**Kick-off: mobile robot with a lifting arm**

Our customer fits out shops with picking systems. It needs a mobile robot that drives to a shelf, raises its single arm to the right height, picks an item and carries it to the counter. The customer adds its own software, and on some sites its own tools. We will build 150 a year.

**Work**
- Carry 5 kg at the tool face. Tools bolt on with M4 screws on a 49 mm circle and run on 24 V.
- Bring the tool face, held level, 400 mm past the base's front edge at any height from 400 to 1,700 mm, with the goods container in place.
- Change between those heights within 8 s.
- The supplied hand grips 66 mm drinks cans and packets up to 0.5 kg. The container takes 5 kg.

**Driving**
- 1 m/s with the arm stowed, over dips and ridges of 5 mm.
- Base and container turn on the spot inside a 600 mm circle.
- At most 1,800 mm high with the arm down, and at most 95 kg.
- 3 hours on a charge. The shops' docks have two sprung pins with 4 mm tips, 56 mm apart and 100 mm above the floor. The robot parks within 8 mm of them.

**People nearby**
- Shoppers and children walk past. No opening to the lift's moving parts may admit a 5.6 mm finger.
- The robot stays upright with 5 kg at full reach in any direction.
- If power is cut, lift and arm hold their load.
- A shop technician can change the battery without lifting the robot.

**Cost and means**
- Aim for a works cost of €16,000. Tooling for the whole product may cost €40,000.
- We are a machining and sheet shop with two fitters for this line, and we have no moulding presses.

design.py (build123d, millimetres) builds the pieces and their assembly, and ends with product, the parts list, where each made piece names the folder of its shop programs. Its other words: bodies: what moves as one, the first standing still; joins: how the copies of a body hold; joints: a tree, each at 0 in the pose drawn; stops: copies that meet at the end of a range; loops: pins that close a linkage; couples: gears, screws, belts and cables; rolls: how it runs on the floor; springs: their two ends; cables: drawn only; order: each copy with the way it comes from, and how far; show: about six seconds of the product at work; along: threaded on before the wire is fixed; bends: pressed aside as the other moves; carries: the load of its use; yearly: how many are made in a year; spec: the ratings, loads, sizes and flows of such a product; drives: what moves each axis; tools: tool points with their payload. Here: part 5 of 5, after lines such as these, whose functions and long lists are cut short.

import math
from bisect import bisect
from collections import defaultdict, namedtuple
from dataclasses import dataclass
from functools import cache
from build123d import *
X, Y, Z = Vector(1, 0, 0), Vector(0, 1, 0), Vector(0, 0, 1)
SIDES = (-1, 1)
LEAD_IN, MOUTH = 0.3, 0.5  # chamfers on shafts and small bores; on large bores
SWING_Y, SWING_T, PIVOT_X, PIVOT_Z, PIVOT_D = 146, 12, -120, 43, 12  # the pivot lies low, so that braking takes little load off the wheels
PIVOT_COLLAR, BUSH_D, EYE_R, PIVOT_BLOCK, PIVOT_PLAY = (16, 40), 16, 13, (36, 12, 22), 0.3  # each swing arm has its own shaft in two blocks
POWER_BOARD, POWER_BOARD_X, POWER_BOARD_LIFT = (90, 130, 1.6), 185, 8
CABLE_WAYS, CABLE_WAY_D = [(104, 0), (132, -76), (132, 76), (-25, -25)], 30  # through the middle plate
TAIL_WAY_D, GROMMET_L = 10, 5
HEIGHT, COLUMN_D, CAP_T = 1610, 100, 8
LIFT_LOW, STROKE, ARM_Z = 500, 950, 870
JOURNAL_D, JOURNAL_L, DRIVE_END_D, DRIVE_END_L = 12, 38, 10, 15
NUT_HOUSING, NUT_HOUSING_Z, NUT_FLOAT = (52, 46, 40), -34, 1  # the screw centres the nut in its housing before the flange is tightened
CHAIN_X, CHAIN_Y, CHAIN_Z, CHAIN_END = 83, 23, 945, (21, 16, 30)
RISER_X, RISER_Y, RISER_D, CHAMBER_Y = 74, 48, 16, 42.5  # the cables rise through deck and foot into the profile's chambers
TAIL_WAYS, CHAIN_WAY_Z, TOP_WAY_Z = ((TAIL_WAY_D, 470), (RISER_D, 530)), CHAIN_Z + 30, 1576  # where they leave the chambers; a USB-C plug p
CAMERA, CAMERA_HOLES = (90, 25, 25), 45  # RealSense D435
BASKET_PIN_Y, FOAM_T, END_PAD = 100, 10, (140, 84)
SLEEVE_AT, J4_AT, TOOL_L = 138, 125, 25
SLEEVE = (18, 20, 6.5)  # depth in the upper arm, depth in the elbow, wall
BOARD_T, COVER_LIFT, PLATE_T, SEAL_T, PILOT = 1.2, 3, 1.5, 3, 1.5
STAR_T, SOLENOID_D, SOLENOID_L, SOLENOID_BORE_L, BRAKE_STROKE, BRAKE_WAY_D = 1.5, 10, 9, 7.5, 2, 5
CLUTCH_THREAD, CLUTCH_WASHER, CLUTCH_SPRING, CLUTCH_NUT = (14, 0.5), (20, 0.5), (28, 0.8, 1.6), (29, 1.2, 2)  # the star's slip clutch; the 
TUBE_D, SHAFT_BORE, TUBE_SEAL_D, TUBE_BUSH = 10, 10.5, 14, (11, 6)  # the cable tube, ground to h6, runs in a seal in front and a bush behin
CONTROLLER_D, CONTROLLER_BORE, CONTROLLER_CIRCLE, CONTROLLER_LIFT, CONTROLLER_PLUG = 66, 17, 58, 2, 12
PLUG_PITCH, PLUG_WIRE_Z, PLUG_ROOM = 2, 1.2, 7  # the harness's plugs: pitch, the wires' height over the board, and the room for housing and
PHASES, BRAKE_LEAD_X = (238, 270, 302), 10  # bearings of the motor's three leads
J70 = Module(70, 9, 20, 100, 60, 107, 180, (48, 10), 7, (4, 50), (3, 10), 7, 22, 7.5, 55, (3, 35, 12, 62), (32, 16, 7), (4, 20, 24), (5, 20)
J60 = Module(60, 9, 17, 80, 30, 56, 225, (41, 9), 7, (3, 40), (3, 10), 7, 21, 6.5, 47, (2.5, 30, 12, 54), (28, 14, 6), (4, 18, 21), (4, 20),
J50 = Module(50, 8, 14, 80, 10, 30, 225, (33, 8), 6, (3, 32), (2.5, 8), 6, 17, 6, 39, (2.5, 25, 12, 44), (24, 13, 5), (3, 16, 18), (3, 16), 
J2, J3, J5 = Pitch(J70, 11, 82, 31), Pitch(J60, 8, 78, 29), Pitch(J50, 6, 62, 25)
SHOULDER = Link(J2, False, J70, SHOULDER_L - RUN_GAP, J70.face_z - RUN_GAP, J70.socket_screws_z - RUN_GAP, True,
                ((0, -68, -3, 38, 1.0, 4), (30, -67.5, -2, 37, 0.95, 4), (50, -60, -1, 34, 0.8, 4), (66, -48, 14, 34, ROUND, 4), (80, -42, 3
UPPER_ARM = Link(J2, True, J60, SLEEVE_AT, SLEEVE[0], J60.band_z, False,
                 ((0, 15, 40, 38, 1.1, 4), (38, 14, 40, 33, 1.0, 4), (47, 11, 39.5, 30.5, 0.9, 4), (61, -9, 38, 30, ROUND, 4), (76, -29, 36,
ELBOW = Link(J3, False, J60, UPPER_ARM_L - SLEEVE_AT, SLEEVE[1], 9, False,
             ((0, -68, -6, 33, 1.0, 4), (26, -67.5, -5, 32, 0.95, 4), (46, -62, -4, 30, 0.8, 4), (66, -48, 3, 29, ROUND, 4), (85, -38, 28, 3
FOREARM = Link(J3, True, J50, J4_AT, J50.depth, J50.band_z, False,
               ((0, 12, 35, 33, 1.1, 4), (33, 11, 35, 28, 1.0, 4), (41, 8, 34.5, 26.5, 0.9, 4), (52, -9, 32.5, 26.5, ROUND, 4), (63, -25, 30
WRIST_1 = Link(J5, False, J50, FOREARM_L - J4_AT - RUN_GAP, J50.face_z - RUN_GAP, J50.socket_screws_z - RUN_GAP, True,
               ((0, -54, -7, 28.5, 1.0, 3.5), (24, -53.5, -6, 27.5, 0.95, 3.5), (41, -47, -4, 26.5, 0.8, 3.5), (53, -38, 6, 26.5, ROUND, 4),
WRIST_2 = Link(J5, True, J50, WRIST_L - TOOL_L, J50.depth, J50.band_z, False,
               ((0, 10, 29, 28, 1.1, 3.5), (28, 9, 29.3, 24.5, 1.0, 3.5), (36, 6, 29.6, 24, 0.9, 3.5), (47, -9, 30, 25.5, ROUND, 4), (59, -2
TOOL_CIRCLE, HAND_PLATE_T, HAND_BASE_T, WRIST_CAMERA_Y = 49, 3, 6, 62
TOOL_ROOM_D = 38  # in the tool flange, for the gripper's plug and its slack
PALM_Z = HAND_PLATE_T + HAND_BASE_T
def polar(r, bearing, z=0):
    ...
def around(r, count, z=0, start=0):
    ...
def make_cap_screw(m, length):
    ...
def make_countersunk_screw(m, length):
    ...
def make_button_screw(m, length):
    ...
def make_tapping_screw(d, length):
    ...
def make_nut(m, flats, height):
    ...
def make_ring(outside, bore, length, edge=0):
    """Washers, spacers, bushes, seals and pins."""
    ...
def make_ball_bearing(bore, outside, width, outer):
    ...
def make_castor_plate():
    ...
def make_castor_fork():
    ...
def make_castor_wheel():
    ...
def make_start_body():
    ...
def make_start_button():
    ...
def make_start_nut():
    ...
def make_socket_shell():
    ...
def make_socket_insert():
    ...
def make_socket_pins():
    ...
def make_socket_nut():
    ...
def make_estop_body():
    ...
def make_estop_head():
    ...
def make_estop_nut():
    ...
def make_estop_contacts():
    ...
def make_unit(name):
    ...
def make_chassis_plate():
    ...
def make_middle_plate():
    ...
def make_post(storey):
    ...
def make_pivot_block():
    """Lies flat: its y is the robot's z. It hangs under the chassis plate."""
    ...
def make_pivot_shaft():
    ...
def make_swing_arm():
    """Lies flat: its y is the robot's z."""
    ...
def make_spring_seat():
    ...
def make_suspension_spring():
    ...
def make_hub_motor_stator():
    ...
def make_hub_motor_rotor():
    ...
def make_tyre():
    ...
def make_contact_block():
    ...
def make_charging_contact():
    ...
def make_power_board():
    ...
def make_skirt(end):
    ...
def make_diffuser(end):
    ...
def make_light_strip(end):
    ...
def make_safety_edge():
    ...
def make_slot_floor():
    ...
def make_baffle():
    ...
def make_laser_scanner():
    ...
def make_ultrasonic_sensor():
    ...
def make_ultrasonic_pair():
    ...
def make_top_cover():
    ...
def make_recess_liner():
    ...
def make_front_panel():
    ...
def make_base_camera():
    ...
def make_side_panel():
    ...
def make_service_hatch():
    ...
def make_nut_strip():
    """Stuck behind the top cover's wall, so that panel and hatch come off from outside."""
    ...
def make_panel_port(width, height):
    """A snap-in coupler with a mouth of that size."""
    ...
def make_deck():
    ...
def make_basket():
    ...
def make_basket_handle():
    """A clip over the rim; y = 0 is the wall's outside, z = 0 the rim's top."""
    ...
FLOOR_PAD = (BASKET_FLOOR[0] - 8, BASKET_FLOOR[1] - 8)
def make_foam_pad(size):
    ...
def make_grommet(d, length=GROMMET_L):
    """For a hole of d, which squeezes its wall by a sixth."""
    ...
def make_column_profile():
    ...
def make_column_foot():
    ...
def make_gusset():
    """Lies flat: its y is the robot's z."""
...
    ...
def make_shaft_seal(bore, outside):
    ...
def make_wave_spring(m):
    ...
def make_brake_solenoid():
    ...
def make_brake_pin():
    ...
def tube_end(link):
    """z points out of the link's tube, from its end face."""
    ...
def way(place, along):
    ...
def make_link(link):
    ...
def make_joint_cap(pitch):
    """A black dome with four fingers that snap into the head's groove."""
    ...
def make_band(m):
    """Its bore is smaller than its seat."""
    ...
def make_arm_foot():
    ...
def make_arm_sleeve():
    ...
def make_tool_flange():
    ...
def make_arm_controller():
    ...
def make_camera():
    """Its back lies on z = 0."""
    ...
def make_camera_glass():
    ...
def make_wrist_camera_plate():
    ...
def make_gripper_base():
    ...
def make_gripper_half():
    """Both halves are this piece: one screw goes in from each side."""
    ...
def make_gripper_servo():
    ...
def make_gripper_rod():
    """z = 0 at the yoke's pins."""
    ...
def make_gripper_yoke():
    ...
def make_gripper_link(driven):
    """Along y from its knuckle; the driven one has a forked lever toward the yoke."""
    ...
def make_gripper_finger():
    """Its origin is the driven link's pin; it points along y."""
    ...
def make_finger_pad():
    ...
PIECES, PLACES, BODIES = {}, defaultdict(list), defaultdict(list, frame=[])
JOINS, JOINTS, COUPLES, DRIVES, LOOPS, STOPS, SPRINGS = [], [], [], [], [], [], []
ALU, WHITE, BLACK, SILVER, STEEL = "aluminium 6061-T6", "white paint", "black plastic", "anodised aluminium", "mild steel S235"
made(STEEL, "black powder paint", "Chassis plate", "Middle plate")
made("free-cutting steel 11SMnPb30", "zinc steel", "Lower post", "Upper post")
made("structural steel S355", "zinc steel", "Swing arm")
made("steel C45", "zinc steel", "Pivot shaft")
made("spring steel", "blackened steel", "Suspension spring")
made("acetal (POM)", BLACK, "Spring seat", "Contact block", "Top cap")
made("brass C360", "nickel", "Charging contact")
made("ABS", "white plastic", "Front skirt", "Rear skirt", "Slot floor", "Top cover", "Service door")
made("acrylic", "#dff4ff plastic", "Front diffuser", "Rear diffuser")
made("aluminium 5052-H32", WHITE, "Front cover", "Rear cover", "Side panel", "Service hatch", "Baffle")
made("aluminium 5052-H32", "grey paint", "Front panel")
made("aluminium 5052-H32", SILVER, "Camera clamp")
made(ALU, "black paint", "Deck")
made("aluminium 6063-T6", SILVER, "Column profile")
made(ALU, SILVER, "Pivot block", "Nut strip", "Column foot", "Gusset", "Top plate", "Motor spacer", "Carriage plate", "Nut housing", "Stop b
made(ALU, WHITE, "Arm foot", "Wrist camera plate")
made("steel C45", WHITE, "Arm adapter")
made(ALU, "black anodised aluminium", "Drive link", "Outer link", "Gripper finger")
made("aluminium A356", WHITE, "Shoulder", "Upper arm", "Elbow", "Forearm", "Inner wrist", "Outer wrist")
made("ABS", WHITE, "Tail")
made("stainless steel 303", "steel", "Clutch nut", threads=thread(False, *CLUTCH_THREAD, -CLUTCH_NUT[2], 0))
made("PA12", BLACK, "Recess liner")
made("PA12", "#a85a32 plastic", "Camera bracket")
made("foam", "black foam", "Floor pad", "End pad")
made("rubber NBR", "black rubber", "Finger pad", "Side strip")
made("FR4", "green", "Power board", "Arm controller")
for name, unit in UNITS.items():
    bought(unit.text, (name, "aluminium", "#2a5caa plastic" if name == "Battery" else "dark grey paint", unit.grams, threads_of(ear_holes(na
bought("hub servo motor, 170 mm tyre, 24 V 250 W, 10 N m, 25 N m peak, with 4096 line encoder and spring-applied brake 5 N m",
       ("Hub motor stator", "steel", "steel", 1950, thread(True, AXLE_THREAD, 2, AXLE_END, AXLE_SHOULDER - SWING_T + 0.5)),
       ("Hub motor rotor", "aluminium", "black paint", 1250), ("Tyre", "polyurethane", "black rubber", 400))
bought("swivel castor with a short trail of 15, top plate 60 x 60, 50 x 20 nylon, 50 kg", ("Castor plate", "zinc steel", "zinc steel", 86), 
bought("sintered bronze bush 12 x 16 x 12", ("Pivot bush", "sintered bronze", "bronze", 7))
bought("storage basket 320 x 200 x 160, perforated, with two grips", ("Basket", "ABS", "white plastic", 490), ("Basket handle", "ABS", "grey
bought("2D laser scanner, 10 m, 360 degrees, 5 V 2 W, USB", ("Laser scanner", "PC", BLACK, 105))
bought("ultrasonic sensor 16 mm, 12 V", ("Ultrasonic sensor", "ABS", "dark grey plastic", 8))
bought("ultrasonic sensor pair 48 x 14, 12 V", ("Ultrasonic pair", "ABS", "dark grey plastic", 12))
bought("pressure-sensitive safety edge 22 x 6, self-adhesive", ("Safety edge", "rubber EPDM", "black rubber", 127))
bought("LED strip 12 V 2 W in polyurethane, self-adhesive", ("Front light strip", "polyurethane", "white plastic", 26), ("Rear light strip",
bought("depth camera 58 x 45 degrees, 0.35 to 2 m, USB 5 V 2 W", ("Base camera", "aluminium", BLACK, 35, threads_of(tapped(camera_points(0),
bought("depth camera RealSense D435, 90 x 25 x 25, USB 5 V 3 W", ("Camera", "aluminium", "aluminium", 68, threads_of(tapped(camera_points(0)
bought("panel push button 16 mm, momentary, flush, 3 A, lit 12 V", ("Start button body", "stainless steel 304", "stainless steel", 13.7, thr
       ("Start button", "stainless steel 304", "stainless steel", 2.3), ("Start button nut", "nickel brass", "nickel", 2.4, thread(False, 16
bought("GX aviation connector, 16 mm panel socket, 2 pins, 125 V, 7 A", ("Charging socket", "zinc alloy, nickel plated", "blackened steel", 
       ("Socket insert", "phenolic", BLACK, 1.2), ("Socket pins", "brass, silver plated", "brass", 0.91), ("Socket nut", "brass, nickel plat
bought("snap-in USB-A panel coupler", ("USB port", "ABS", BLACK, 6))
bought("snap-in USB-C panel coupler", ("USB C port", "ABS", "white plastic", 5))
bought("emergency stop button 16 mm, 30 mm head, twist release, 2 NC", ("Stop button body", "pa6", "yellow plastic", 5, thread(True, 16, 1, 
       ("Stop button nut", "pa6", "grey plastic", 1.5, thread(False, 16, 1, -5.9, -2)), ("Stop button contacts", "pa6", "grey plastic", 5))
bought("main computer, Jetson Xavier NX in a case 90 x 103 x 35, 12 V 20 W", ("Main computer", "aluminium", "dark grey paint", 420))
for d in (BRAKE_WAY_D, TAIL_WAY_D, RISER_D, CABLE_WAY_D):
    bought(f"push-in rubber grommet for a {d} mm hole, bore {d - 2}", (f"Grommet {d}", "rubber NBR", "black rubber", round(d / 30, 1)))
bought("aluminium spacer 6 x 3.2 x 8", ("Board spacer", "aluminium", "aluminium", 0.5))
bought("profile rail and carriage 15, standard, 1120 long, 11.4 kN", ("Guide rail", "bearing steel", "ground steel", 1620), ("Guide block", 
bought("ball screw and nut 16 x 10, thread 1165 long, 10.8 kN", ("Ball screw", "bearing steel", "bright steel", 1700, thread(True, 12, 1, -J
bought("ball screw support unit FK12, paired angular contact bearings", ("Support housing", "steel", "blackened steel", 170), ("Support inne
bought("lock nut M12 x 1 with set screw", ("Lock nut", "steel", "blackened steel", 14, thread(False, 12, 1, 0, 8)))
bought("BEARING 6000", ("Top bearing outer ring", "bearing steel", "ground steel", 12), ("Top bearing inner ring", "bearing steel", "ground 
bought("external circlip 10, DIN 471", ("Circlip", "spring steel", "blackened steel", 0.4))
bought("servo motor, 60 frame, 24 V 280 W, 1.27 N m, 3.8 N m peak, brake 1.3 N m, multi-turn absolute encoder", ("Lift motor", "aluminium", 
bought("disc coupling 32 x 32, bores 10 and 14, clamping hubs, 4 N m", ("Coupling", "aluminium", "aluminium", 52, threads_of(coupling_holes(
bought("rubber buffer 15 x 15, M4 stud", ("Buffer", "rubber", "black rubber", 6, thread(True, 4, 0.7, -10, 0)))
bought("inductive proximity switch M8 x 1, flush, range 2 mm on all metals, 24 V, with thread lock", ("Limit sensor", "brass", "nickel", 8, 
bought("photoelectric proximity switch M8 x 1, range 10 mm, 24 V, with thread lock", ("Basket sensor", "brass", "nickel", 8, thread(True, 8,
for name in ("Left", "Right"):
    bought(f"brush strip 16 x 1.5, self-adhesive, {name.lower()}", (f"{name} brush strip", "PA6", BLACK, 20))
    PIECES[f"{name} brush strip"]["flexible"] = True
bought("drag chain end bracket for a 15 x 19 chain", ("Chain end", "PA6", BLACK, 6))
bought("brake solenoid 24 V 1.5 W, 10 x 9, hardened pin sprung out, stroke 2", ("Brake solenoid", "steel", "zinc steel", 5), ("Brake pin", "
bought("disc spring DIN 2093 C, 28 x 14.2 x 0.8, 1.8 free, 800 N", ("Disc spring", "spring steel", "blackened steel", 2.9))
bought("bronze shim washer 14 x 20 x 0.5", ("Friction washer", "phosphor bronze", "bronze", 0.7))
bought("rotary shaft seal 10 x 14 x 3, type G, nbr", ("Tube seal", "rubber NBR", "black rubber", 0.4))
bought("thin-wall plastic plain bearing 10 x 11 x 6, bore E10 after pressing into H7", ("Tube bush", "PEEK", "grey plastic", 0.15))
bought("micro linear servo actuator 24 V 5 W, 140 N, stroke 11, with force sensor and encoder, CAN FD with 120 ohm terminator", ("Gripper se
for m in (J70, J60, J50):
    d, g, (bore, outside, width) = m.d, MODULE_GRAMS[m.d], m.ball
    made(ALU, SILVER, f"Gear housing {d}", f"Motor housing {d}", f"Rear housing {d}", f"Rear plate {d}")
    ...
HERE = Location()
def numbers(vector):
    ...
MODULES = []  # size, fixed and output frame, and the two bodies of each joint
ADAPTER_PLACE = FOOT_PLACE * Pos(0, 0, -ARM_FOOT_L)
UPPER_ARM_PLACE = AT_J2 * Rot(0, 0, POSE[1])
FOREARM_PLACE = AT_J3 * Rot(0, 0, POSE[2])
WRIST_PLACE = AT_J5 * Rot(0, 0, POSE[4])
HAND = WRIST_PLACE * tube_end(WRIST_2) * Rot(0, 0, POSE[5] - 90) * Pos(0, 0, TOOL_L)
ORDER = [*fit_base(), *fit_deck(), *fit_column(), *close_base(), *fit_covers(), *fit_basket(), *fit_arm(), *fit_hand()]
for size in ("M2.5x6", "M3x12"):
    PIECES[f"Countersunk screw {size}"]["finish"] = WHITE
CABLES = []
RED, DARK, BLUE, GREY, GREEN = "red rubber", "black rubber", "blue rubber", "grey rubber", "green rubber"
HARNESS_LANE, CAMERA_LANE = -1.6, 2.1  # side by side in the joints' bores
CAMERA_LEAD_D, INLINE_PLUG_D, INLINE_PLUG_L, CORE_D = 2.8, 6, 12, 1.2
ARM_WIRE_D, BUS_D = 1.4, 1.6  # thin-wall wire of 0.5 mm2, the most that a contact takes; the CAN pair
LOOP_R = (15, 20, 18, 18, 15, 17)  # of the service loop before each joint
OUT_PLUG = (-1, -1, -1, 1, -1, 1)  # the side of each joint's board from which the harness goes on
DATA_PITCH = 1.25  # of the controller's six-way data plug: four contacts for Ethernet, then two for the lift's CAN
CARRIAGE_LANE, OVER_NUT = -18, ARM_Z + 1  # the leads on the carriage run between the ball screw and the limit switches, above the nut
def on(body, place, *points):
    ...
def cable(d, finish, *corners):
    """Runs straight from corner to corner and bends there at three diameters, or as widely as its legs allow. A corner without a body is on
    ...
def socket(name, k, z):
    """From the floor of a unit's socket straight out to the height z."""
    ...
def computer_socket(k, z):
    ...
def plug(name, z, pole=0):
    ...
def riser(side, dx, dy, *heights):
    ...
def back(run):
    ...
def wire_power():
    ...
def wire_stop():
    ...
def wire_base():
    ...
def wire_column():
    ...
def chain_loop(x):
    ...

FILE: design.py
def through_chain(lane):
    """Up the chamber, through the drag chain, round the screw and through the blade. The five lanes lie side by side."""
    x, z = CHAIN_X + lane, OVER_NUT + lane
    return [*on("frame", HERE, (x, CHAMBER_Y, 560), (x, CHAMBER_Y, CHAIN_WAY_Z), (x, CHAIN_Y, CHAIN_WAY_Z), *chain_loop(x)), *on("carriage", HERE, (x, -CHAIN_Y, z), (NUT_BACK, CARRIAGE_LANE, z), (32, CARRIAGE_LANE, z), (29, 0, z))]


def alongside(corners, shift):
    """The corners of a wire that keeps its place in a bundle; shift is that place at the first corner."""
    ways, out = [(b[1] - a[1]).normalized() for a, b in zip(corners, corners[1:])], []
    for (body, at), before, after in zip(corners, [ways[0], *ways], [*ways, ways[-1]]):
        shift = shift - before * (shift.dot(before + after) / before.dot(before + after))
        out.append((body, at + shift))
    return out


def harness(poles):
    """Each lead's size and colour, its place across the plug and its place in the bundle, where the supply wires lie round the CAN pair."""
    wires = [(ARM_WIRE_D, finish, s * PLUG_PITCH * (k + 1.5), polar((ARM_WIRE_D + BUS_D) / 2, s * 180 * (k + 0.5) / poles)) for s, finish in zip(SIDES, (RED, DARK)) for k in range(poles)]
    return [*wires, (BUS_D, GREEN, -PLUG_PITCH / 2, Vector())]


def service_loop(k, z, start, end):
    """A heat-set turn round a tube's axis, from bearing to bearing. Drawn out, it lets joint k be plugged in clear of its link."""
    return [polar(LOOP_R[k], bearing, z) for bearing in range(start, end + 1, 45)]


def out_of_head(k, y):
    """Under joint k's cap and through the duct into the next link's neck."""
    (m, _, _, _, body), (link, place) = MODULES[k], {1: (UPPER_ARM, UPPER_ARM_PLACE), 2: (FOREARM, FOREARM_PLACE), 4: (WRIST_2, WRIST_PLACE)}[k]
    z = link.pitch.split + m.face_z + 3
    return on(body, place, (0, y, z), (m.r + 6, y, z), (m.r + 22, y, z - 8))


def through_joint(k, y):
    """Through joint k's bore, where the leads twist."""
    m, fixed, output, parent, child = MODULES[k]
    return on(parent, fixed, (0, y, m.magnet_z + 12)) + on(child, output, (0, y, 0))


def under_module(k, y):
    """Down the neck and along the barrel's floor, where the leads lie flat side by side."""
    m, fixed, _, body, _ = MODULES[k]
    z = m.plate_z - PLATE_T - 2
    return on(body, fixed, (-m.r - 8, y, z + 7), (4 - m.r, y, z), (0, y, z))


def bundle_to_joint(k):
    """The harness's way from the joint before, or from the controller, round joint k's service loop."""
    m, fixed, _, body, _ = MODULES[k]
    if k == 0:
        z = -m.depth - 1.2
        return on(body, fixed, *service_loop(k, z, -90, 45), (-LOOP_R[k], LOOP_R[k] + 3, z))
    (before, _, output, _, _), bore = MODULES[k - 1], through_joint(k - 1, HARNESS_LANE)
    if k in (1, 4):
        z = before.face_z + 5
        return bore + on(body, output, (0, HARNESS_LANE, z), *service_loop(k, z, -135, 135), (-LOOP_R[k] - 6, 0, z + 8))
    if k == 2:
        return bore + out_of_head(1, HARNESS_LANE) + on(body, UPPER_ARM_PLACE * tube_end(UPPER_ARM), *service_loop(k, -SLEEVE[0] - 16, 0, 270), (0, 0, -SLEEVE[0]), (-12, 0, SLEEVE[1] + 12), (-24, 0, SLEEVE[1] + 26))
    return bore + out_of_head(k - 1, HARNESS_LANE) + on(body, fixed, *service_loop(k, -m.depth - 2, 45, 315))


def at_plug(k, end, y):
    """Out of a plug on joint k's board; end is the side on which it lies. Both plugs face the bore, so their contacts count in opposite directions."""
    m, fixed, _, body, _ = MODULES[k]
    return on(body, fixed, *((end * x, end * y, m.parts_z - PLUG_WIRE_Z) for x in (m.plug_x, m.plug_x - 2)))


def out_of_joint(k, y, shift):
    """From the outgoing plug on joint k's board to the mouth of its bore."""
    m, fixed, _, body, _ = MODULES[k]
    return at_plug(k, OUT_PLUG[k], y)[:1] + on(body, fixed, shift + Vector(0, HARNESS_LANE, m.parts_z - PLUG_WIRE_Z))


def wire_controller():
    z, poles = CONTROLLER_LIFT + BOARD_T + PLUG_WIRE_Z, J70.poles
    for pole, finish, lane, dx in ((1, RED, -5.7, -3.6), (-1, DARK, -2.9, -0.8)):  # a pole's three wires share one solder cup at the power board, and have a contact each at the controller
        run = on("frame", HERE, *plug("arm", 300, pole), *riser(1, dx, -3, 344, 430)) + through_chain(lane) + on("carriage", ADAPTER_PLACE, (lane, 0, z + 1))
        for k, shift in enumerate(around(0.58 * ARM_WIRE_D, poles)):
            cable(ARM_WIRE_D, finish, *alongside(run, shift), *on("carriage", ADAPTER_PLACE, (-pole * PLUG_PITCH * (k + 0.5), CONTROLLER_PLUG, z)))
    for d, finish, lane, start, dx, contacts in ((2.4, GREEN, 2.8, socket("Lift driver", 11, 296), 2, -2 * DATA_PITCH), (3, BLUE, 5.4, socket("Ethernet switch", 7, 344) + [Vector(0, 38, 344)], 5, DATA_PITCH)):
        cable(d, finish, *start, *riser(1, dx, -3, 344, 430), *through_chain(lane), *on("carriage", ADAPTER_PLACE, (lane, 0, z + 1.2), (contacts, -CONTROLLER_PLUG, z + 1.2)))
    cable(14, BLACK, (CHAIN_X, CHAIN_Y, CHAIN_Z - CHAIN_END[2] / 2), *chain_loop(CHAIN_X), *on("carriage", HERE, (CHAIN_X, -CHAIN_Y, ARM_Z + NUT_HOUSING_Z - CHAIN_END[2] / 2)))


def wire_arm():
    """Each length of the harness is threaded with bare crimped contacts, which then latch in their housing."""
    for k, (m, fixed, _, body, _) in enumerate(MODULES):
        for p, finish in zip(lead_ways(m, 0), (RED, BLUE, DARK)):  # the motor's leads are set in silicone where they pass the rear housing
            cable(1.8 if m.brake else 1.2, finish, *on(body, fixed, p + Z * (m.stack_z - m.motor[3]), p + Z * m.board_z))
        for pole in SIDES * m.brake:
            cable(0.8, BLUE, *on(body, fixed, *((x, m.brake_r + 0.6 * pole, m.parts_z - z) for x, z in ((SOLENOID_D / 2, SOLENOID_L - 1.5), (BRAKE_LEAD_X, SOLENOID_L - 1.5), (BRAKE_LEAD_X, 0)))))
        for d, finish, y, shift in harness(m.poles):
            if k:
                lay = shift * OUT_PLUG[k - 1]
                run = out_of_joint(k - 1, y, lay) + alongside(bundle_to_joint(k), way(MODULES[k - 1][1], lay))
            else:
                run = on(body, ADAPTER_PLACE, *((x - CONTROLLER_PLUG, y, CONTROLLER_LIFT + BOARD_T + PLUG_WIRE_Z) for x in (0, 5))) + alongside(bundle_to_joint(k), way(fixed * Rot(0, 90, 0), shift))
            if k in (1, 2, 4):
                cable(d, finish, *run, *under_module(k, y), *back(at_plug(k, 1, y)))
            else:
                x, end = (0, -1) if k else (-LOOP_R[k], 1)
                cable(d, finish, *run, *on(body, fixed, (x, end * y, m.plate_z - PLATE_T - 1)), *back(at_plug(k, end, y)))


def wire_gripper():
    """Its plug lies in the tool flange, with slack on both sides, so that it is mated before the gripper is screwed on."""
    z, x, y = (J50.face_z - TOOL_L) / 2, 1, TOOL_ROOM_D / 2 - 7
    arm, hand = (on("hand", HAND, (0, s * abs(HARNESS_LANE), z), (x, s * y, z), (-y, s * y, z), (-y, s * INLINE_PLUG_L / 2, z)) for s in SIDES)
    for d, finish, across, shift in harness(J50.poles):
        cable(d, finish, *out_of_joint(5, across, shift), *alongside(through_joint(5, HARNESS_LANE) + arm, way(MODULES[5][1], shift)))
        cable(d, finish, *alongside(on("hand", HAND, (0, -HARNESS_LANE, PALM_Z + 4)) + hand, way(HAND * Rot(0, 0, 90), shift)))
    cable(INLINE_PLUG_D, BLACK, arm[-1], hand[-1])


def camera_lead_to_joint(k):
    """It is threaded through each module before that slides in, and so needs no service loop."""
    (m, fixed, _, body, _), y = MODULES[k], CAMERA_LANE
    run = out_of_head(k - 1, y) if k in (2, 3, 5) else []
    if k in (3, 5):
        return run[:-1] + on(body, fixed, *((x, y, -m.depth - 7) for x in (15, 0)))
    link = {1: SHOULDER, 2: ELBOW, 4: WRIST_1}[k]
    return run + on(body, fixed, (link.depth + 6 - link.end, y, -link.pitch.split)) + under_module(k, PLUG_PITCH / 2)


def wire_wrist_camera():
    """Three lengths, parted in the arm's foot and at the hand by round plugs that pass the chain, the blade and every bore."""
    z, y, out = HAND_PLATE_T / 2, WRIST_CAMERA_Y - 20, 18
    foot, hand = on("carriage", ADAPTER_PLACE, (0, 0, 0), (0, 0, INLINE_PLUG_L)), on("hand", HAND, (20, y, out), (20 + INLINE_PLUG_L, y, out))
    joints = [c for k in range(1, 6) for c in camera_lead_to_joint(k) + through_joint(k, CAMERA_LANE)]
    cable(CAMERA_LEAD_D, GREY, *computer_socket(7, TAIL_WAYS[1][1]), *through_chain(0), foot[0])
    cable(CAMERA_LEAD_D, GREY, foot[1], *through_joint(0, CAMERA_LANE), *joints, *on("hand", HAND, (0, CAMERA_LANE, z), (0, y - 9, z), (0, y, out)), hand[0])
    cable(CAMERA_LEAD_D, GREY, hand[1], *on("hand", HAND, (56, y, out), (56, WRIST_CAMERA_Y, out), (CAMERA[0] / 2, WRIST_CAMERA_Y, out)))
    for ends in (foot, hand):
        cable(INLINE_PLUG_D, BLACK, *ends)


# Supply. The battery (24 V, 32 Ah, 40 A, its own protection) is switched by the start button at its on/off input, and feeds the power board by two 6 mm2 leads.
# Charging, 29 V: the rear contacts (10 A fuse) and the side socket (5 A fuse) each have their own diodes, so neither makes the other live. They feed the battery's charging port, not the rail.
# Drives, 24 V, 35 A: the contactor lies in this rail, ahead of the fuses of wheels, lift and arm. At each start and reset an instant contact of the safety relay
# first charges the drives' capacitors through 6.8 ohms on the power board (4 A at most); 0.3 s later the contactor closes, on under 4 V.
# Wheels, 24 V, 30 A fuse, 4 mm2: wheel driver, and from it one lead with phases, brake and encoder through each hub motor's axle.
# Lift, 24 V, 20 A fuse, 4 mm2: lift driver (motor and brake lead, encoder lead, three limit switches, basket sensor). While the basket is seen, the middle switch ends the way down.
# Arm, 24 V, 13 A, 15 A fuse, with CAN: by the drag chain to the controller, which shares this current out among the joints, and on through the boards of J1 to J3.
# Each plug contact has its own 0.5 mm2 wire: three a pole as far as J2, two to J3.
# Wrist, 24 V, 7 A fuse on J3's board, 0.5 mm2: J4 to J6 and the gripper. Each board drives its motor's three phases, in J1 to J3 the brake too, and reads its two encoder rings.
# The controller's two CAN FD buses have 120 ohms at each end: on the controller, and in the gripper's servo or the lift driver.
# Logic, 24 V, 10 A fuse: converter, 12 V, 10 A, for the Ethernet switch, the main computer (mast and wrist camera by USB) and the navigation computer
# (scanner, base camera, ultrasonic sensors, lights, the start button's lamp, USB ports, CAN to the wheel driver).
# Stop, 24 V, 2 A slow fuse: the safety relay reads both contacts of the stop button, and the safety edge. Its instant contacts make the wheel and lift drivers brake, and the arm by the lift's CAN.
# The wheels brake at 1 m/s2. After 1.2 s, with the base at rest, its timed contacts drop the contactor, and the brakes of wheels, lift and J1 to J3 spring shut.
# Only the reset button on the hatch brings the power back, in series with the contactor's mirror contact. If that shows a welded contactor, the relay's fault contact switches the battery off.
# Speed interlock: the base runs 1 m/s (0.5 m/s2 in starts and curves) only forward, while the absolute encoders show the lift under 1000 and the tool flange within 450 of the base's middle.
# In any other pose, in reverse, or without that message, the wheel driver keeps to 0.3 m/s and 0.25 m/s2.
wire_power()
wire_stop()
wire_base()
wire_column()
wire_controller()
wire_arm()
wire_gripper()
wire_wrist_camera()


def copies(name, piece):
    return [place * piece for place in PLACES[name]]


if __name__ == "__main__":
    assembly = Compound(children=[
        *copies("Chassis plate", make_chassis_plate()),  # Chassis plate
        *copies("Castor plate", make_castor_plate()),  # Castor plate
        *copies("Castor fork", make_castor_fork()),  # Castor fork
        *copies("Castor wheel", make_castor_wheel()),  # Castor wheel
        *copies("Pivot block", make_pivot_block()),  # Pivot block
        *copies("Pivot shaft", make_pivot_shaft()),  # Pivot shaft
        *copies("Swing arm", make_swing_arm()),  # Swing arm
        *copies("Hub motor stator", make_hub_motor_stator()),  # Hub motor stator
        *copies("Hub motor rotor", make_hub_motor_rotor()),  # Hub motor rotor
        *copies("Tyre", make_tyre()),  # Tyre
        *copies("Spring seat", make_spring_seat()),  # Spring seat
        *copies("Pivot bush", make_ring(BUSH_D, PIVOT_D + 0.03, PIVOT_BLOCK[1], LEAD_IN)),  # Pivot bush
        *copies("Suspension spring", make_suspension_spring()),  # Suspension spring
        *copies("Battery", make_unit("Battery")),  # Battery
        *copies("Wheel driver", make_unit("Wheel driver")),  # Wheel driver
        *copies("Contact block", make_contact_block()),  # Contact block
        *copies("Charging contact", make_charging_contact()),  # Charging contact
        *copies("Lower post", make_post("Lower")),  # Lower post
        *copies("Middle plate", make_middle_plate()),  # Middle plate
        *copies("Grommet 30", make_grommet(CABLE_WAY_D)),  # Grommet 30
        *copies("Upper post", make_post("Upper")),  # Upper post
        *copies("Navigation computer", make_unit("Navigation computer")),  # Navigation computer
        *copies("Lift driver", make_unit("Lift driver")),  # Lift driver
        *copies("Converter", make_unit("Converter")),  # Converter
        *copies("Contactor", make_unit("Contactor")),  # Contactor
        *copies("Board spacer", make_ring(6, 3.2, POWER_BOARD_LIFT)),  # Board spacer
        *copies("Power board", make_power_board()),  # Power board
        *copies("Slot floor", make_slot_floor()),  # Slot floor
        *copies("Baffle", make_baffle()),  # Baffle
        *copies("Laser scanner", make_laser_scanner()),  # Laser scanner
        *copies("Front skirt", make_skirt("Front")),  # Front skirt
        *copies("Front light strip", make_light_strip("Front")),  # Front light strip
        *copies("Front diffuser", make_diffuser("Front")),  # Front diffuser
        *copies("Ultrasonic sensor", make_ultrasonic_sensor()),  # Ultrasonic sensor
        *copies("Safety edge", make_safety_edge()),  # Safety edge
        *copies("Rear skirt", make_skirt("Rear")),  # Rear skirt
        *copies("Rear light strip", make_light_strip("Rear")),  # Rear light strip
        *copies("Rear diffuser", make_diffuser("Rear")),  # Rear diffuser
        *copies("Top cover", make_top_cover()),  # Top cover
        *copies("Deck", make_deck()),  # Deck
        *copies("Recess liner", make_recess_liner()),  # Recess liner
        *copies("Front panel", make_front_panel()),  # Front panel
        *copies("Base camera", make_base_camera()),  # Base camera
        *copies("Start button body", make_start_body()),  # Start button body
        *copies("Start button", make_start_button()),  # Start button
        *copies("Start button nut", make_start_nut()),  # Start button nut
        *copies("Side panel", make_side_panel()),  # Side panel
        *copies("Charging socket", make_socket_shell()),  # Charging socket
        *copies("Socket insert", make_socket_insert()),  # Socket insert
        *copies("Socket pins", make_socket_pins()),  # Socket pins
        *copies("USB C port", make_panel_port(8.5, 2.8)),  # USB C port
        *copies("USB port", make_panel_port(13, 5.5)),  # USB port
        *copies("Socket nut", make_socket_nut()),  # Socket nut
        *copies("Ultrasonic pair", make_ultrasonic_pair()),  # Ultrasonic pair
        *copies("Ethernet switch", make_unit("Ethernet switch")),  # Ethernet switch
        *copies("Safety relay", make_unit("Safety relay")),  # Safety relay
        *copies("Basket sensor", make_proximity_switch()),  # Basket sensor
        *copies("Service hatch", make_service_hatch()),  # Service hatch
        *copies("Nut strip", make_nut_strip()),  # Nut strip
        *copies("Column profile", make_column_profile()),  # Column profile
        *copies("Grommet 10", make_grommet(TAIL_WAY_D)),  # Grommet 10
        *copies("Grommet 16", make_grommet(RISER_D)),  # Grommet 16
        *copies("Guide rail", make_guide_rail()),  # Guide rail
        *copies("Guide block", make_guide_block()),  # Guide block
        *copies("Ball screw", make_ball_screw()),  # Ball screw
        *copies("Ball nut", make_ball_nut()),  # Ball nut
        *copies("Chain end", make_chain_end()),  # Chain end
        *copies("Nut housing", make_nut_housing()),  # Nut housing
        *copies("Carriage plate", make_carriage_plate()),  # Carriage plate
        *copies("Buffer", make_buffer()),  # Buffer
        *copies("Column foot", make_column_foot()),  # Column foot
        *copies("Support housing", make_support_housing()),  # Support housing
        *copies("Support inner rings", make_support_inner_rings()),  # Support inner rings
        *copies("Limit sensor", make_proximity_switch()),  # Limit sensor
        *copies("Gusset", make_gusset()),  # Gusset
        *copies("Lift motor shaft", make_lift_motor_shaft()),  # Lift motor shaft
        *copies("Lock nut", make_nut(JOURNAL_D, 19, 8)),  # Lock nut
        *copies("Coupling", make_coupling()),  # Coupling
        *copies("Motor spacer", make_motor_spacer()),  # Motor spacer
        *copies("Lift motor", make_lift_motor()),  # Lift motor
        *copies("Stop block", make_stop_block()),  # Stop block
        *copies("Top plate", make_top_plate()),  # Top plate
        *copies("Top bearing outer ring", make_ball_bearing(10, 26, 8, True)),  # Top bearing outer ring
        *copies("Top bearing inner ring", make_ball_bearing(10, 26, 8, False)),  # Top bearing inner ring
        *copies("Circlip", make_circlip()),  # Circlip
        *copies("Side strip", make_side_strip()),  # Side strip
        *copies("Camera bracket", make_camera_bracket()),  # Camera bracket
        *copies("Camera", make_camera()),  # Camera
        *copies("Camera glass", make_camera_glass()),  # Camera glass
        *copies("Front cover", make_front_cover()),  # Front cover
        *copies("Left brush strip", make_brush_strip(-1)),  # Left brush strip
        *copies("Right brush strip", make_brush_strip(1)),  # Right brush strip
        *copies("Camera clamp", make_camera_clamp()),  # Camera clamp
        *copies("Tail", make_tail()),  # Tail
        *copies("Stop button body", make_estop_body()),  # Stop button body
        *copies("Stop button head", make_estop_head()),  # Stop button head
        *copies("Stop button nut", make_estop_nut()),  # Stop button nut
        *copies("Stop button contacts", make_estop_contacts()),  # Stop button contacts
        *copies("Main computer", make_main_computer()),  # Main computer
        *copies("Service door", make_service_door()),  # Service door
        *copies("Rear cover", make_rear_cover()),  # Rear cover
        *copies("Top cap", make_top_cap()),  # Top cap
        *copies("Basket", make_basket()),  # Basket
        *copies("Basket handle", make_basket_handle()),  # Basket handle
        *copies("Floor pad", make_foam_pad(FLOOR_PAD)),  # Floor pad
        *copies("End pad", make_foam_pad(END_PAD)),  # End pad
        *copies("Arm adapter", make_arm_adapter()),  # Arm adapter
        *copies("Arm controller", make_arm_controller()),  # Arm controller
        *copies("Arm foot", make_arm_foot()),  # Arm foot
        *copies("Motor housing 70", make_motor_housing(J70)),  # Motor housing 70
        *copies("Rotor shaft 70", make_rotor_shaft(J70)),  # Rotor shaft 70
        *copies("Rear housing 70", make_rear_housing(J70)),  # Rear housing 70
        *copies("Stator 70", make_stator(J70)),  # Stator 70
        *copies("Rotor 70", make_rotor(J70)),  # Rotor 70
        *copies("Rotor bearing outer ring 17", make_ball_bearing(*J70.ball, True)),  # Rotor bearing outer ring 17
        *copies("Rotor bearing inner ring 17", make_ball_bearing(*J70.ball, False)),  # Rotor bearing inner ring 17
        *copies("Wave generator 70", make_wave_generator(J70)),  # Wave generator 70
        *copies("Flexspline 70", make_flexspline(J70)),  # Flexspline 70
        *copies("Output flange 70", make_output_flange(J70)),  # Output flange 70
        *copies("Cable tube 70", make_cable_tube(J70)),  # Cable tube 70
        *copies("Tube seal", make_shaft_seal(TUBE_D, TUBE_SEAL_D)),  # Tube seal
        *copies("Tube bush", make_tube_bush()),  # Tube bush
        *copies("Winding 70", make_winding(J70)),  # Winding 70
        *copies("Shaft seal 17", make_shaft_seal(J70.ball[0], J70.ball[0] + 6)),  # Shaft seal 17
        *copies("Wave spring 17", make_wave_spring(J70)),  # Wave spring 17
        *copies("Circular spline 70", make_circular_spline(J70)),  # Circular spline 70
        *copies("Gear housing 70", make_gear_housing(J70)),  # Gear housing 70
        *copies("Output bearing outer ring 70", make_output_bearing_outer_ring(J70)),  # Output bearing outer ring 70
        *copies("Output bearing inner ring 70", make_output_bearing_inner_ring(J70)),  # Output bearing inner ring 70
        *copies("Brake star 70", make_brake_star(J70)),  # Brake star 70
        *copies("Friction washer", make_ring(CLUTCH_WASHER[0], CLUTCH_THREAD[0] + 0.1, CLUTCH_WASHER[1])),  # Friction washer
        *copies("Disc spring", make_disc_spring()),  # Disc spring
        *copies("Clutch nut", make_clutch_nut()),  # Clutch nut
        *copies("Motor encoder ring 17", make_motor_encoder_ring(J70)),  # Motor encoder ring 17
        *copies("Output encoder ring 17", make_output_encoder_ring(J70)),  # Output encoder ring 17
        *copies("Drive board 70", make_drive_board(J70)),  # Drive board 70
        *copies("Rear plate 70", make_rear_plate(J70)),  # Rear plate 70
        *copies("Brake solenoid", make_brake_solenoid()),  # Brake solenoid
        *copies("Brake pin", make_brake_pin()),  # Brake pin
        *copies("Grommet 5", make_grommet(BRAKE_WAY_D, 2)),  # Grommet 5
        *copies("Band 70", make_band(J70)),  # Band 70
        *copies("Shoulder", make_link(SHOULDER)),  # Shoulder
        *copies("Upper arm", make_link(UPPER_ARM)),  # Upper arm
        *copies("Joint cap 70", make_joint_cap(J2)),  # Joint cap 70
        *copies("Arm sleeve", make_arm_sleeve()),  # Arm sleeve
        *copies("Band 60", make_band(J60)),  # Band 60
        *copies("Elbow", make_link(ELBOW)),  # Elbow
        *copies("Forearm", make_link(FOREARM)),  # Forearm
        *copies("Motor housing 60", make_motor_housing(J60)),  # Motor housing 60
        *copies("Rotor shaft 60", make_rotor_shaft(J60)),  # Rotor shaft 60
        *copies("Rear housing 60", make_rear_housing(J60)),  # Rear housing 60
        *copies("Stator 60", make_stator(J60)),  # Stator 60
        *copies("Rotor 60", make_rotor(J60)),  # Rotor 60
        *copies("Wave generator 60", make_wave_generator(J60)),  # Wave generator 60
        *copies("Flexspline 60", make_flexspline(J60)),  # Flexspline 60
        *copies("Output flange 60", make_output_flange(J60)),  # Output flange 60
        *copies("Cable tube 60", make_cable_tube(J60)),  # Cable tube 60
        *copies("Winding 60", make_winding(J60)),  # Winding 60
        *copies("Circular spline 60", make_circular_spline(J60)),  # Circular spline 60
        *copies("Gear housing 60", make_gear_housing(J60)),  # Gear housing 60
        *copies("Output bearing outer ring 60", make_output_bearing_outer_ring(J60)),  # Output bearing outer ring 60
        *copies("Output bearing inner ring 60", make_output_bearing_inner_ring(J60)),  # Output bearing inner ring 60
        *copies("Brake star 60", make_brake_star(J60)),  # Brake star 60
        *copies("Drive board 60", make_drive_board(J60)),  # Drive board 60
        *copies("Rear plate 60", make_rear_plate(J60)),  # Rear plate 60
        *copies("Joint cap 60", make_joint_cap(J3)),  # Joint cap 60
        *copies("Motor housing 50", make_motor_housing(J50)),  # Motor housing 50
        *copies("Rotor shaft 50", make_rotor_shaft(J50)),  # Rotor shaft 50
        *copies("Rear housing 50", make_rear_housing(J50)),  # Rear housing 50
        *copies("Stator 50", make_stator(J50)),  # Stator 50
        *copies("Rotor 50", make_rotor(J50)),  # Rotor 50
        *copies("Rotor bearing outer ring 15", make_ball_bearing(*J50.ball, True)),  # Rotor bearing outer ring 15
        *copies("Rotor bearing inner ring 15", make_ball_bearing(*J50.ball, False)),  # Rotor bearing inner ring 15
        *copies("Wave generator 50", make_wave_generator(J50)),  # Wave generator 50
        *copies("Flexspline 50", make_flexspline(J50)),  # Flexspline 50
        *copies("Output flange 50", make_output_flange(J50)),  # Output flange 50
        *copies("Cable tube 50", make_cable_tube(J50)),  # Cable tube 50
        *copies("Winding 50", make_winding(J50)),  # Winding 50
        *copies("Shaft seal 15", make_shaft_seal(J50.ball[0], J50.ball[0] + 6)),  # Shaft seal 15
        *copies("Wave spring 15", make_wave_spring(J50)),  # Wave spring 15
        *copies("Circular spline 50", make_circular_spline(J50)),  # Circular spline 50
        *copies("Gear housing 50", make_gear_housing(J50)),  # Gear housing 50
        *copies("Output bearing outer ring 50", make_output_bearing_outer_ring(J50)),  # Output bearing outer ring 50
        *copies("Output bearing inner ring 50", make_output_bearing_inner_ring(J50)),  # Output bearing inner ring 50
        *copies("Motor encoder ring 15", make_motor_encoder_ring(J50)),  # Motor encoder ring 15
        *copies("Output encoder ring 15", make_output_encoder_ring(J50)),  # Output encoder ring 15
        *copies("Drive board 50", make_drive_board(J50)),  # Drive board 50
        *copies("Rear plate 50", make_rear_plate(J50)),  # Rear plate 50
        *copies("Band 50", make_band(J50)),  # Band 50
        *copies("Inner wrist", make_link(WRIST_1)),  # Inner wrist
        *copies("Outer wrist", make_link(WRIST_2)),  # Outer wrist
        *copies("Joint cap 50", make_joint_cap(J5)),  # Joint cap 50
        *copies("Tool flange", make_tool_flange()),  # Tool flange
        *copies("Gripper servo", make_gripper_servo()),  # Gripper servo
        *copies("Gripper rod", make_gripper_rod()),  # Gripper rod
        *copies("Gripper yoke", make_gripper_yoke()),  # Gripper yoke
        *copies("Gripper half", make_gripper_half()),  # Gripper half
        *copies("Gripper finger", make_gripper_finger()),  # Gripper finger
        *copies("Drive link", make_gripper_link(True)),  # Drive link
        *copies("Outer link", make_gripper_link(False)),  # Outer link
        *copies("Finger pad", make_finger_pad()),  # Finger pad
        *copies("Gripper base", make_gripper_base()),  # Gripper base
        *copies("Wrist camera plate", make_wrist_camera_plate()),  # Wrist camera plate
        *copies("Button screw M3x10", make_button_screw(3, 10)),  # Button screw M3x10
        *copies("Button screw M3x6", make_button_screw(3, 6)),  # Button screw M3x6
        *copies("Button screw M4x10", make_button_screw(4, 10)),  # Button screw M4x10
        *copies("Button screw M6x10", make_button_screw(6, 10)),  # Button screw M6x10
        *copies("Cap screw M2.5x16", make_cap_screw(2.5, 16)),  # Cap screw M2.5x16
        *copies("Cap screw M2.5x25", make_cap_screw(2.5, 25)),  # Cap screw M2.5x25
        *copies("Cap screw M2.5x30", make_cap_screw(2.5, 30)),  # Cap screw M2.5x30
        *copies("Cap screw M2.5x6", make_cap_screw(2.5, 6)),  # Cap screw M2.5x6
        *copies("Cap screw M2.5x8", make_cap_screw(2.5, 8)),  # Cap screw M2.5x8
        *copies("Cap screw M2x10", make_cap_screw(2, 10)),  # Cap screw M2x10
        *copies("Cap screw M2x12", make_cap_screw(2, 12)),  # Cap screw M2x12
        *copies("Cap screw M2x8", make_cap_screw(2, 8)),  # Cap screw M2x8
        *copies("Cap screw M3x10", make_cap_screw(3, 10)),  # Cap screw M3x10
        *copies("Cap screw M3x12", make_cap_screw(3, 12)),  # Cap screw M3x12

        *copies("Cap screw M3x14", make_cap_screw(3, 14)),  # Cap screw M3x14
        *copies("Cap screw M3x16", make_cap_screw(3, 16)),  # Cap screw M3x16
        *copies("Cap screw M3x35", make_cap_screw(3, 35)),  # Cap screw M3x35
        *copies("Cap screw M3x6", make_cap_screw(3, 6)),  # Cap screw M3x6
        *copies("Cap screw M3x8", make_cap_screw(3, 8)),  # Cap screw M3x8
        *copies("Cap screw M4x10", make_cap_screw(4, 10)),  # Cap screw M4x10
        *copies("Cap screw M4x12", make_cap_screw(4, 12)),  # Cap screw M4x12
        *copies("Cap screw M4x14", make_cap_screw(4, 14)),  # Cap screw M4x14
        *copies("Cap screw M4x18", make_cap_screw(4, 18)),  # Cap screw M4x18
        *copies("Cap screw M4x20", make_cap_screw(4, 20)),  # Cap screw M4x20
        *copies("Cap screw M4x40", make_cap_screw(4, 40)),  # Cap screw M4x40
        *copies("Cap screw M4x8", make_cap_screw(4, 8)),  # Cap screw M4x8
        *copies("Cap screw M5x10", make_cap_screw(5, 10)),  # Cap screw M5x10
        *copies("Cap screw M5x12", make_cap_screw(5, 12)),  # Cap screw M5x12
        *copies("Cap screw M5x16", make_cap_screw(5, 16)),  # Cap screw M5x16
        *copies("Cap screw M5x20", make_cap_screw(5, 20)),  # Cap screw M5x20
        *copies("Cap screw M5x30", make_cap_screw(5, 30)),  # Cap screw M5x30
        *copies("Cap screw M5x70", make_cap_screw(5, 70)),  # Cap screw M5x70
        *copies("Cap screw M6x20", make_cap_screw(6, 20)),  # Cap screw M6x20
        *copies("Cap screw M6x25", make_cap_screw(6, 25)),  # Cap screw M6x25
        *copies("Cap screw M6x40", make_cap_screw(6, 40)),  # Cap screw M6x40
        *copies("Cap screw M8x20", make_cap_screw(8, 20)),  # Cap screw M8x20
        *copies("Cap screw M8x25", make_cap_screw(8, 25)),  # Cap screw M8x25
        *copies("Countersunk screw M2.5x10", make_countersunk_screw(2.5, 10)),  # Countersunk screw M2.5x10
        *copies("Countersunk screw M2.5x6", make_countersunk_screw(2.5, 6)),  # Countersunk screw M2.5x6
        *copies("Countersunk screw M2.5x8", make_countersunk_screw(2.5, 8)),  # Countersunk screw M2.5x8
        *copies("Countersunk screw M3x10", make_countersunk_screw(3, 10)),  # Countersunk screw M3x10
        *copies("Countersunk screw M3x12", make_countersunk_screw(3, 12)),  # Countersunk screw M3x12
        *copies("Countersunk screw M3x16", make_countersunk_screw(3, 16)),  # Countersunk screw M3x16
        *copies("Countersunk screw M4x20", make_countersunk_screw(4, 20)),  # Countersunk screw M4x20
        *copies("Countersunk screw M6x16", make_countersunk_screw(6, 16)),  # Countersunk screw M6x16
        *copies("Countersunk screw M6x20", make_countersunk_screw(6, 20)),  # Countersunk screw M6x20
        *copies("Countersunk screw M6x25", make_countersunk_screw(6, 25)),  # Countersunk screw M6x25
        *copies("Dowel pin 2.5x10", make_ring(2.5, 0, 10, LEAD_IN)),  # Dowel pin 2.5x10
        *copies("Dowel pin 3x10", make_ring(3, 0, 10, LEAD_IN)),  # Dowel pin 3x10
        *copies("Dowel pin 3x16", make_ring(3, 0, 16, LEAD_IN)),  # Dowel pin 3x16
        *copies("Dowel pin 3x26", make_ring(3, 0, 26, LEAD_IN)),  # Dowel pin 3x26
        *copies("Dowel pin 4x10", make_ring(4, 0, 10, LEAD_IN)),  # Dowel pin 4x10
        *copies("Dowel pin 4x16", make_ring(4, 0, 16, LEAD_IN)),  # Dowel pin 4x16
        *copies("Dowel pin 4x20", make_ring(4, 0, 20, LEAD_IN)),  # Dowel pin 4x20
        *copies("Dowel pin 4x26", make_ring(4, 0, 26, LEAD_IN)),  # Dowel pin 4x26
        *copies("Dowel pin 5x20", make_ring(5, 0, 20, LEAD_IN)),  # Dowel pin 5x20
        *copies("Dowel pin 6x12", make_ring(6, 0, 12, LEAD_IN)),  # Dowel pin 6x12
        *copies("Nylon nut M16", make_nut(16, 24, 19.6)),  # Nylon nut M16
        *copies("Nylon nut M4", make_nut(4, 7, 5)),  # Nylon nut M4
        *copies("Tapping screw 2.9x9.5", make_tapping_screw(2.9, 9.5)),  # Tapping screw 2.9x9.5
        *copies("Washer M4", make_ring(9, 4.3, 0.8)),  # Washer M4
        *copies("Washer M5", make_ring(10, 5.3, 1)),  # Washer M5
    ])

product = {
    "name": "Mobile robot with lifting arm",
    "yearly": 150,
    "pieces": PIECES,
    "bodies": dict(BODIES),
    "joins": JOINS,
    "joints": JOINTS,
    "stops": STOPS,
    "loops": LOOPS,
    "couples": COUPLES,
    "drives": DRIVES,
    "springs": SPRINGS,
    "bends": [[f"{name} brush strip-1", "Arm adapter-1"] for name in ("Left", "Right")],
    "cables": CABLES,
    "rolls": {"along": [-1, 0, 0], "wheels": [["left wheel", "Tyre-1"], ["right wheel", "Tyre-2"], *([f"castor wheel {k}", f"Castor wheel-{k}"] for k in (1, 2, 3, 4))]},
    "tools": [{"on": "Tool flange-1", "at": numbers(HAND.position), "payload_kg": 5}],
    "carries": [{"on": ["Floor pad-1"], "newtons": 50}],
    "order": ORDER,
    "show": [
        {"move": {"roll": 300, "lift": 400, "J1": -12, "J2": -40, "J3": 70, "J4": -12, "J5": 40, "gripper": 0.3}, "seconds": 2.2},
        {"move": {"J2": -80, "J3": 100, "J5": 64, "J6": 15}, "seconds": 1},
        {"move": {"gripper": -5}, "seconds": 0.5},
        {"move": {"roll": 0, "lift": 320, "J1": 78, "J2": -155, "J3": 15, "J4": -12, "J5": 134, "J6": 90}, "seconds": 2},
        {"move": {"lift": 190}, "seconds": 0.9},
        {"move": {"gripper": 0.3}, "seconds": 0.5},
    ],
    "spec": {"grams": 92000, "size": [None, None, HEIGHT], "volts": 24, "watts": 240, "run_hours": 3, "mates": [["Tool flange-1", f"PCD {TOOL_CIRCLE}"]]},
}
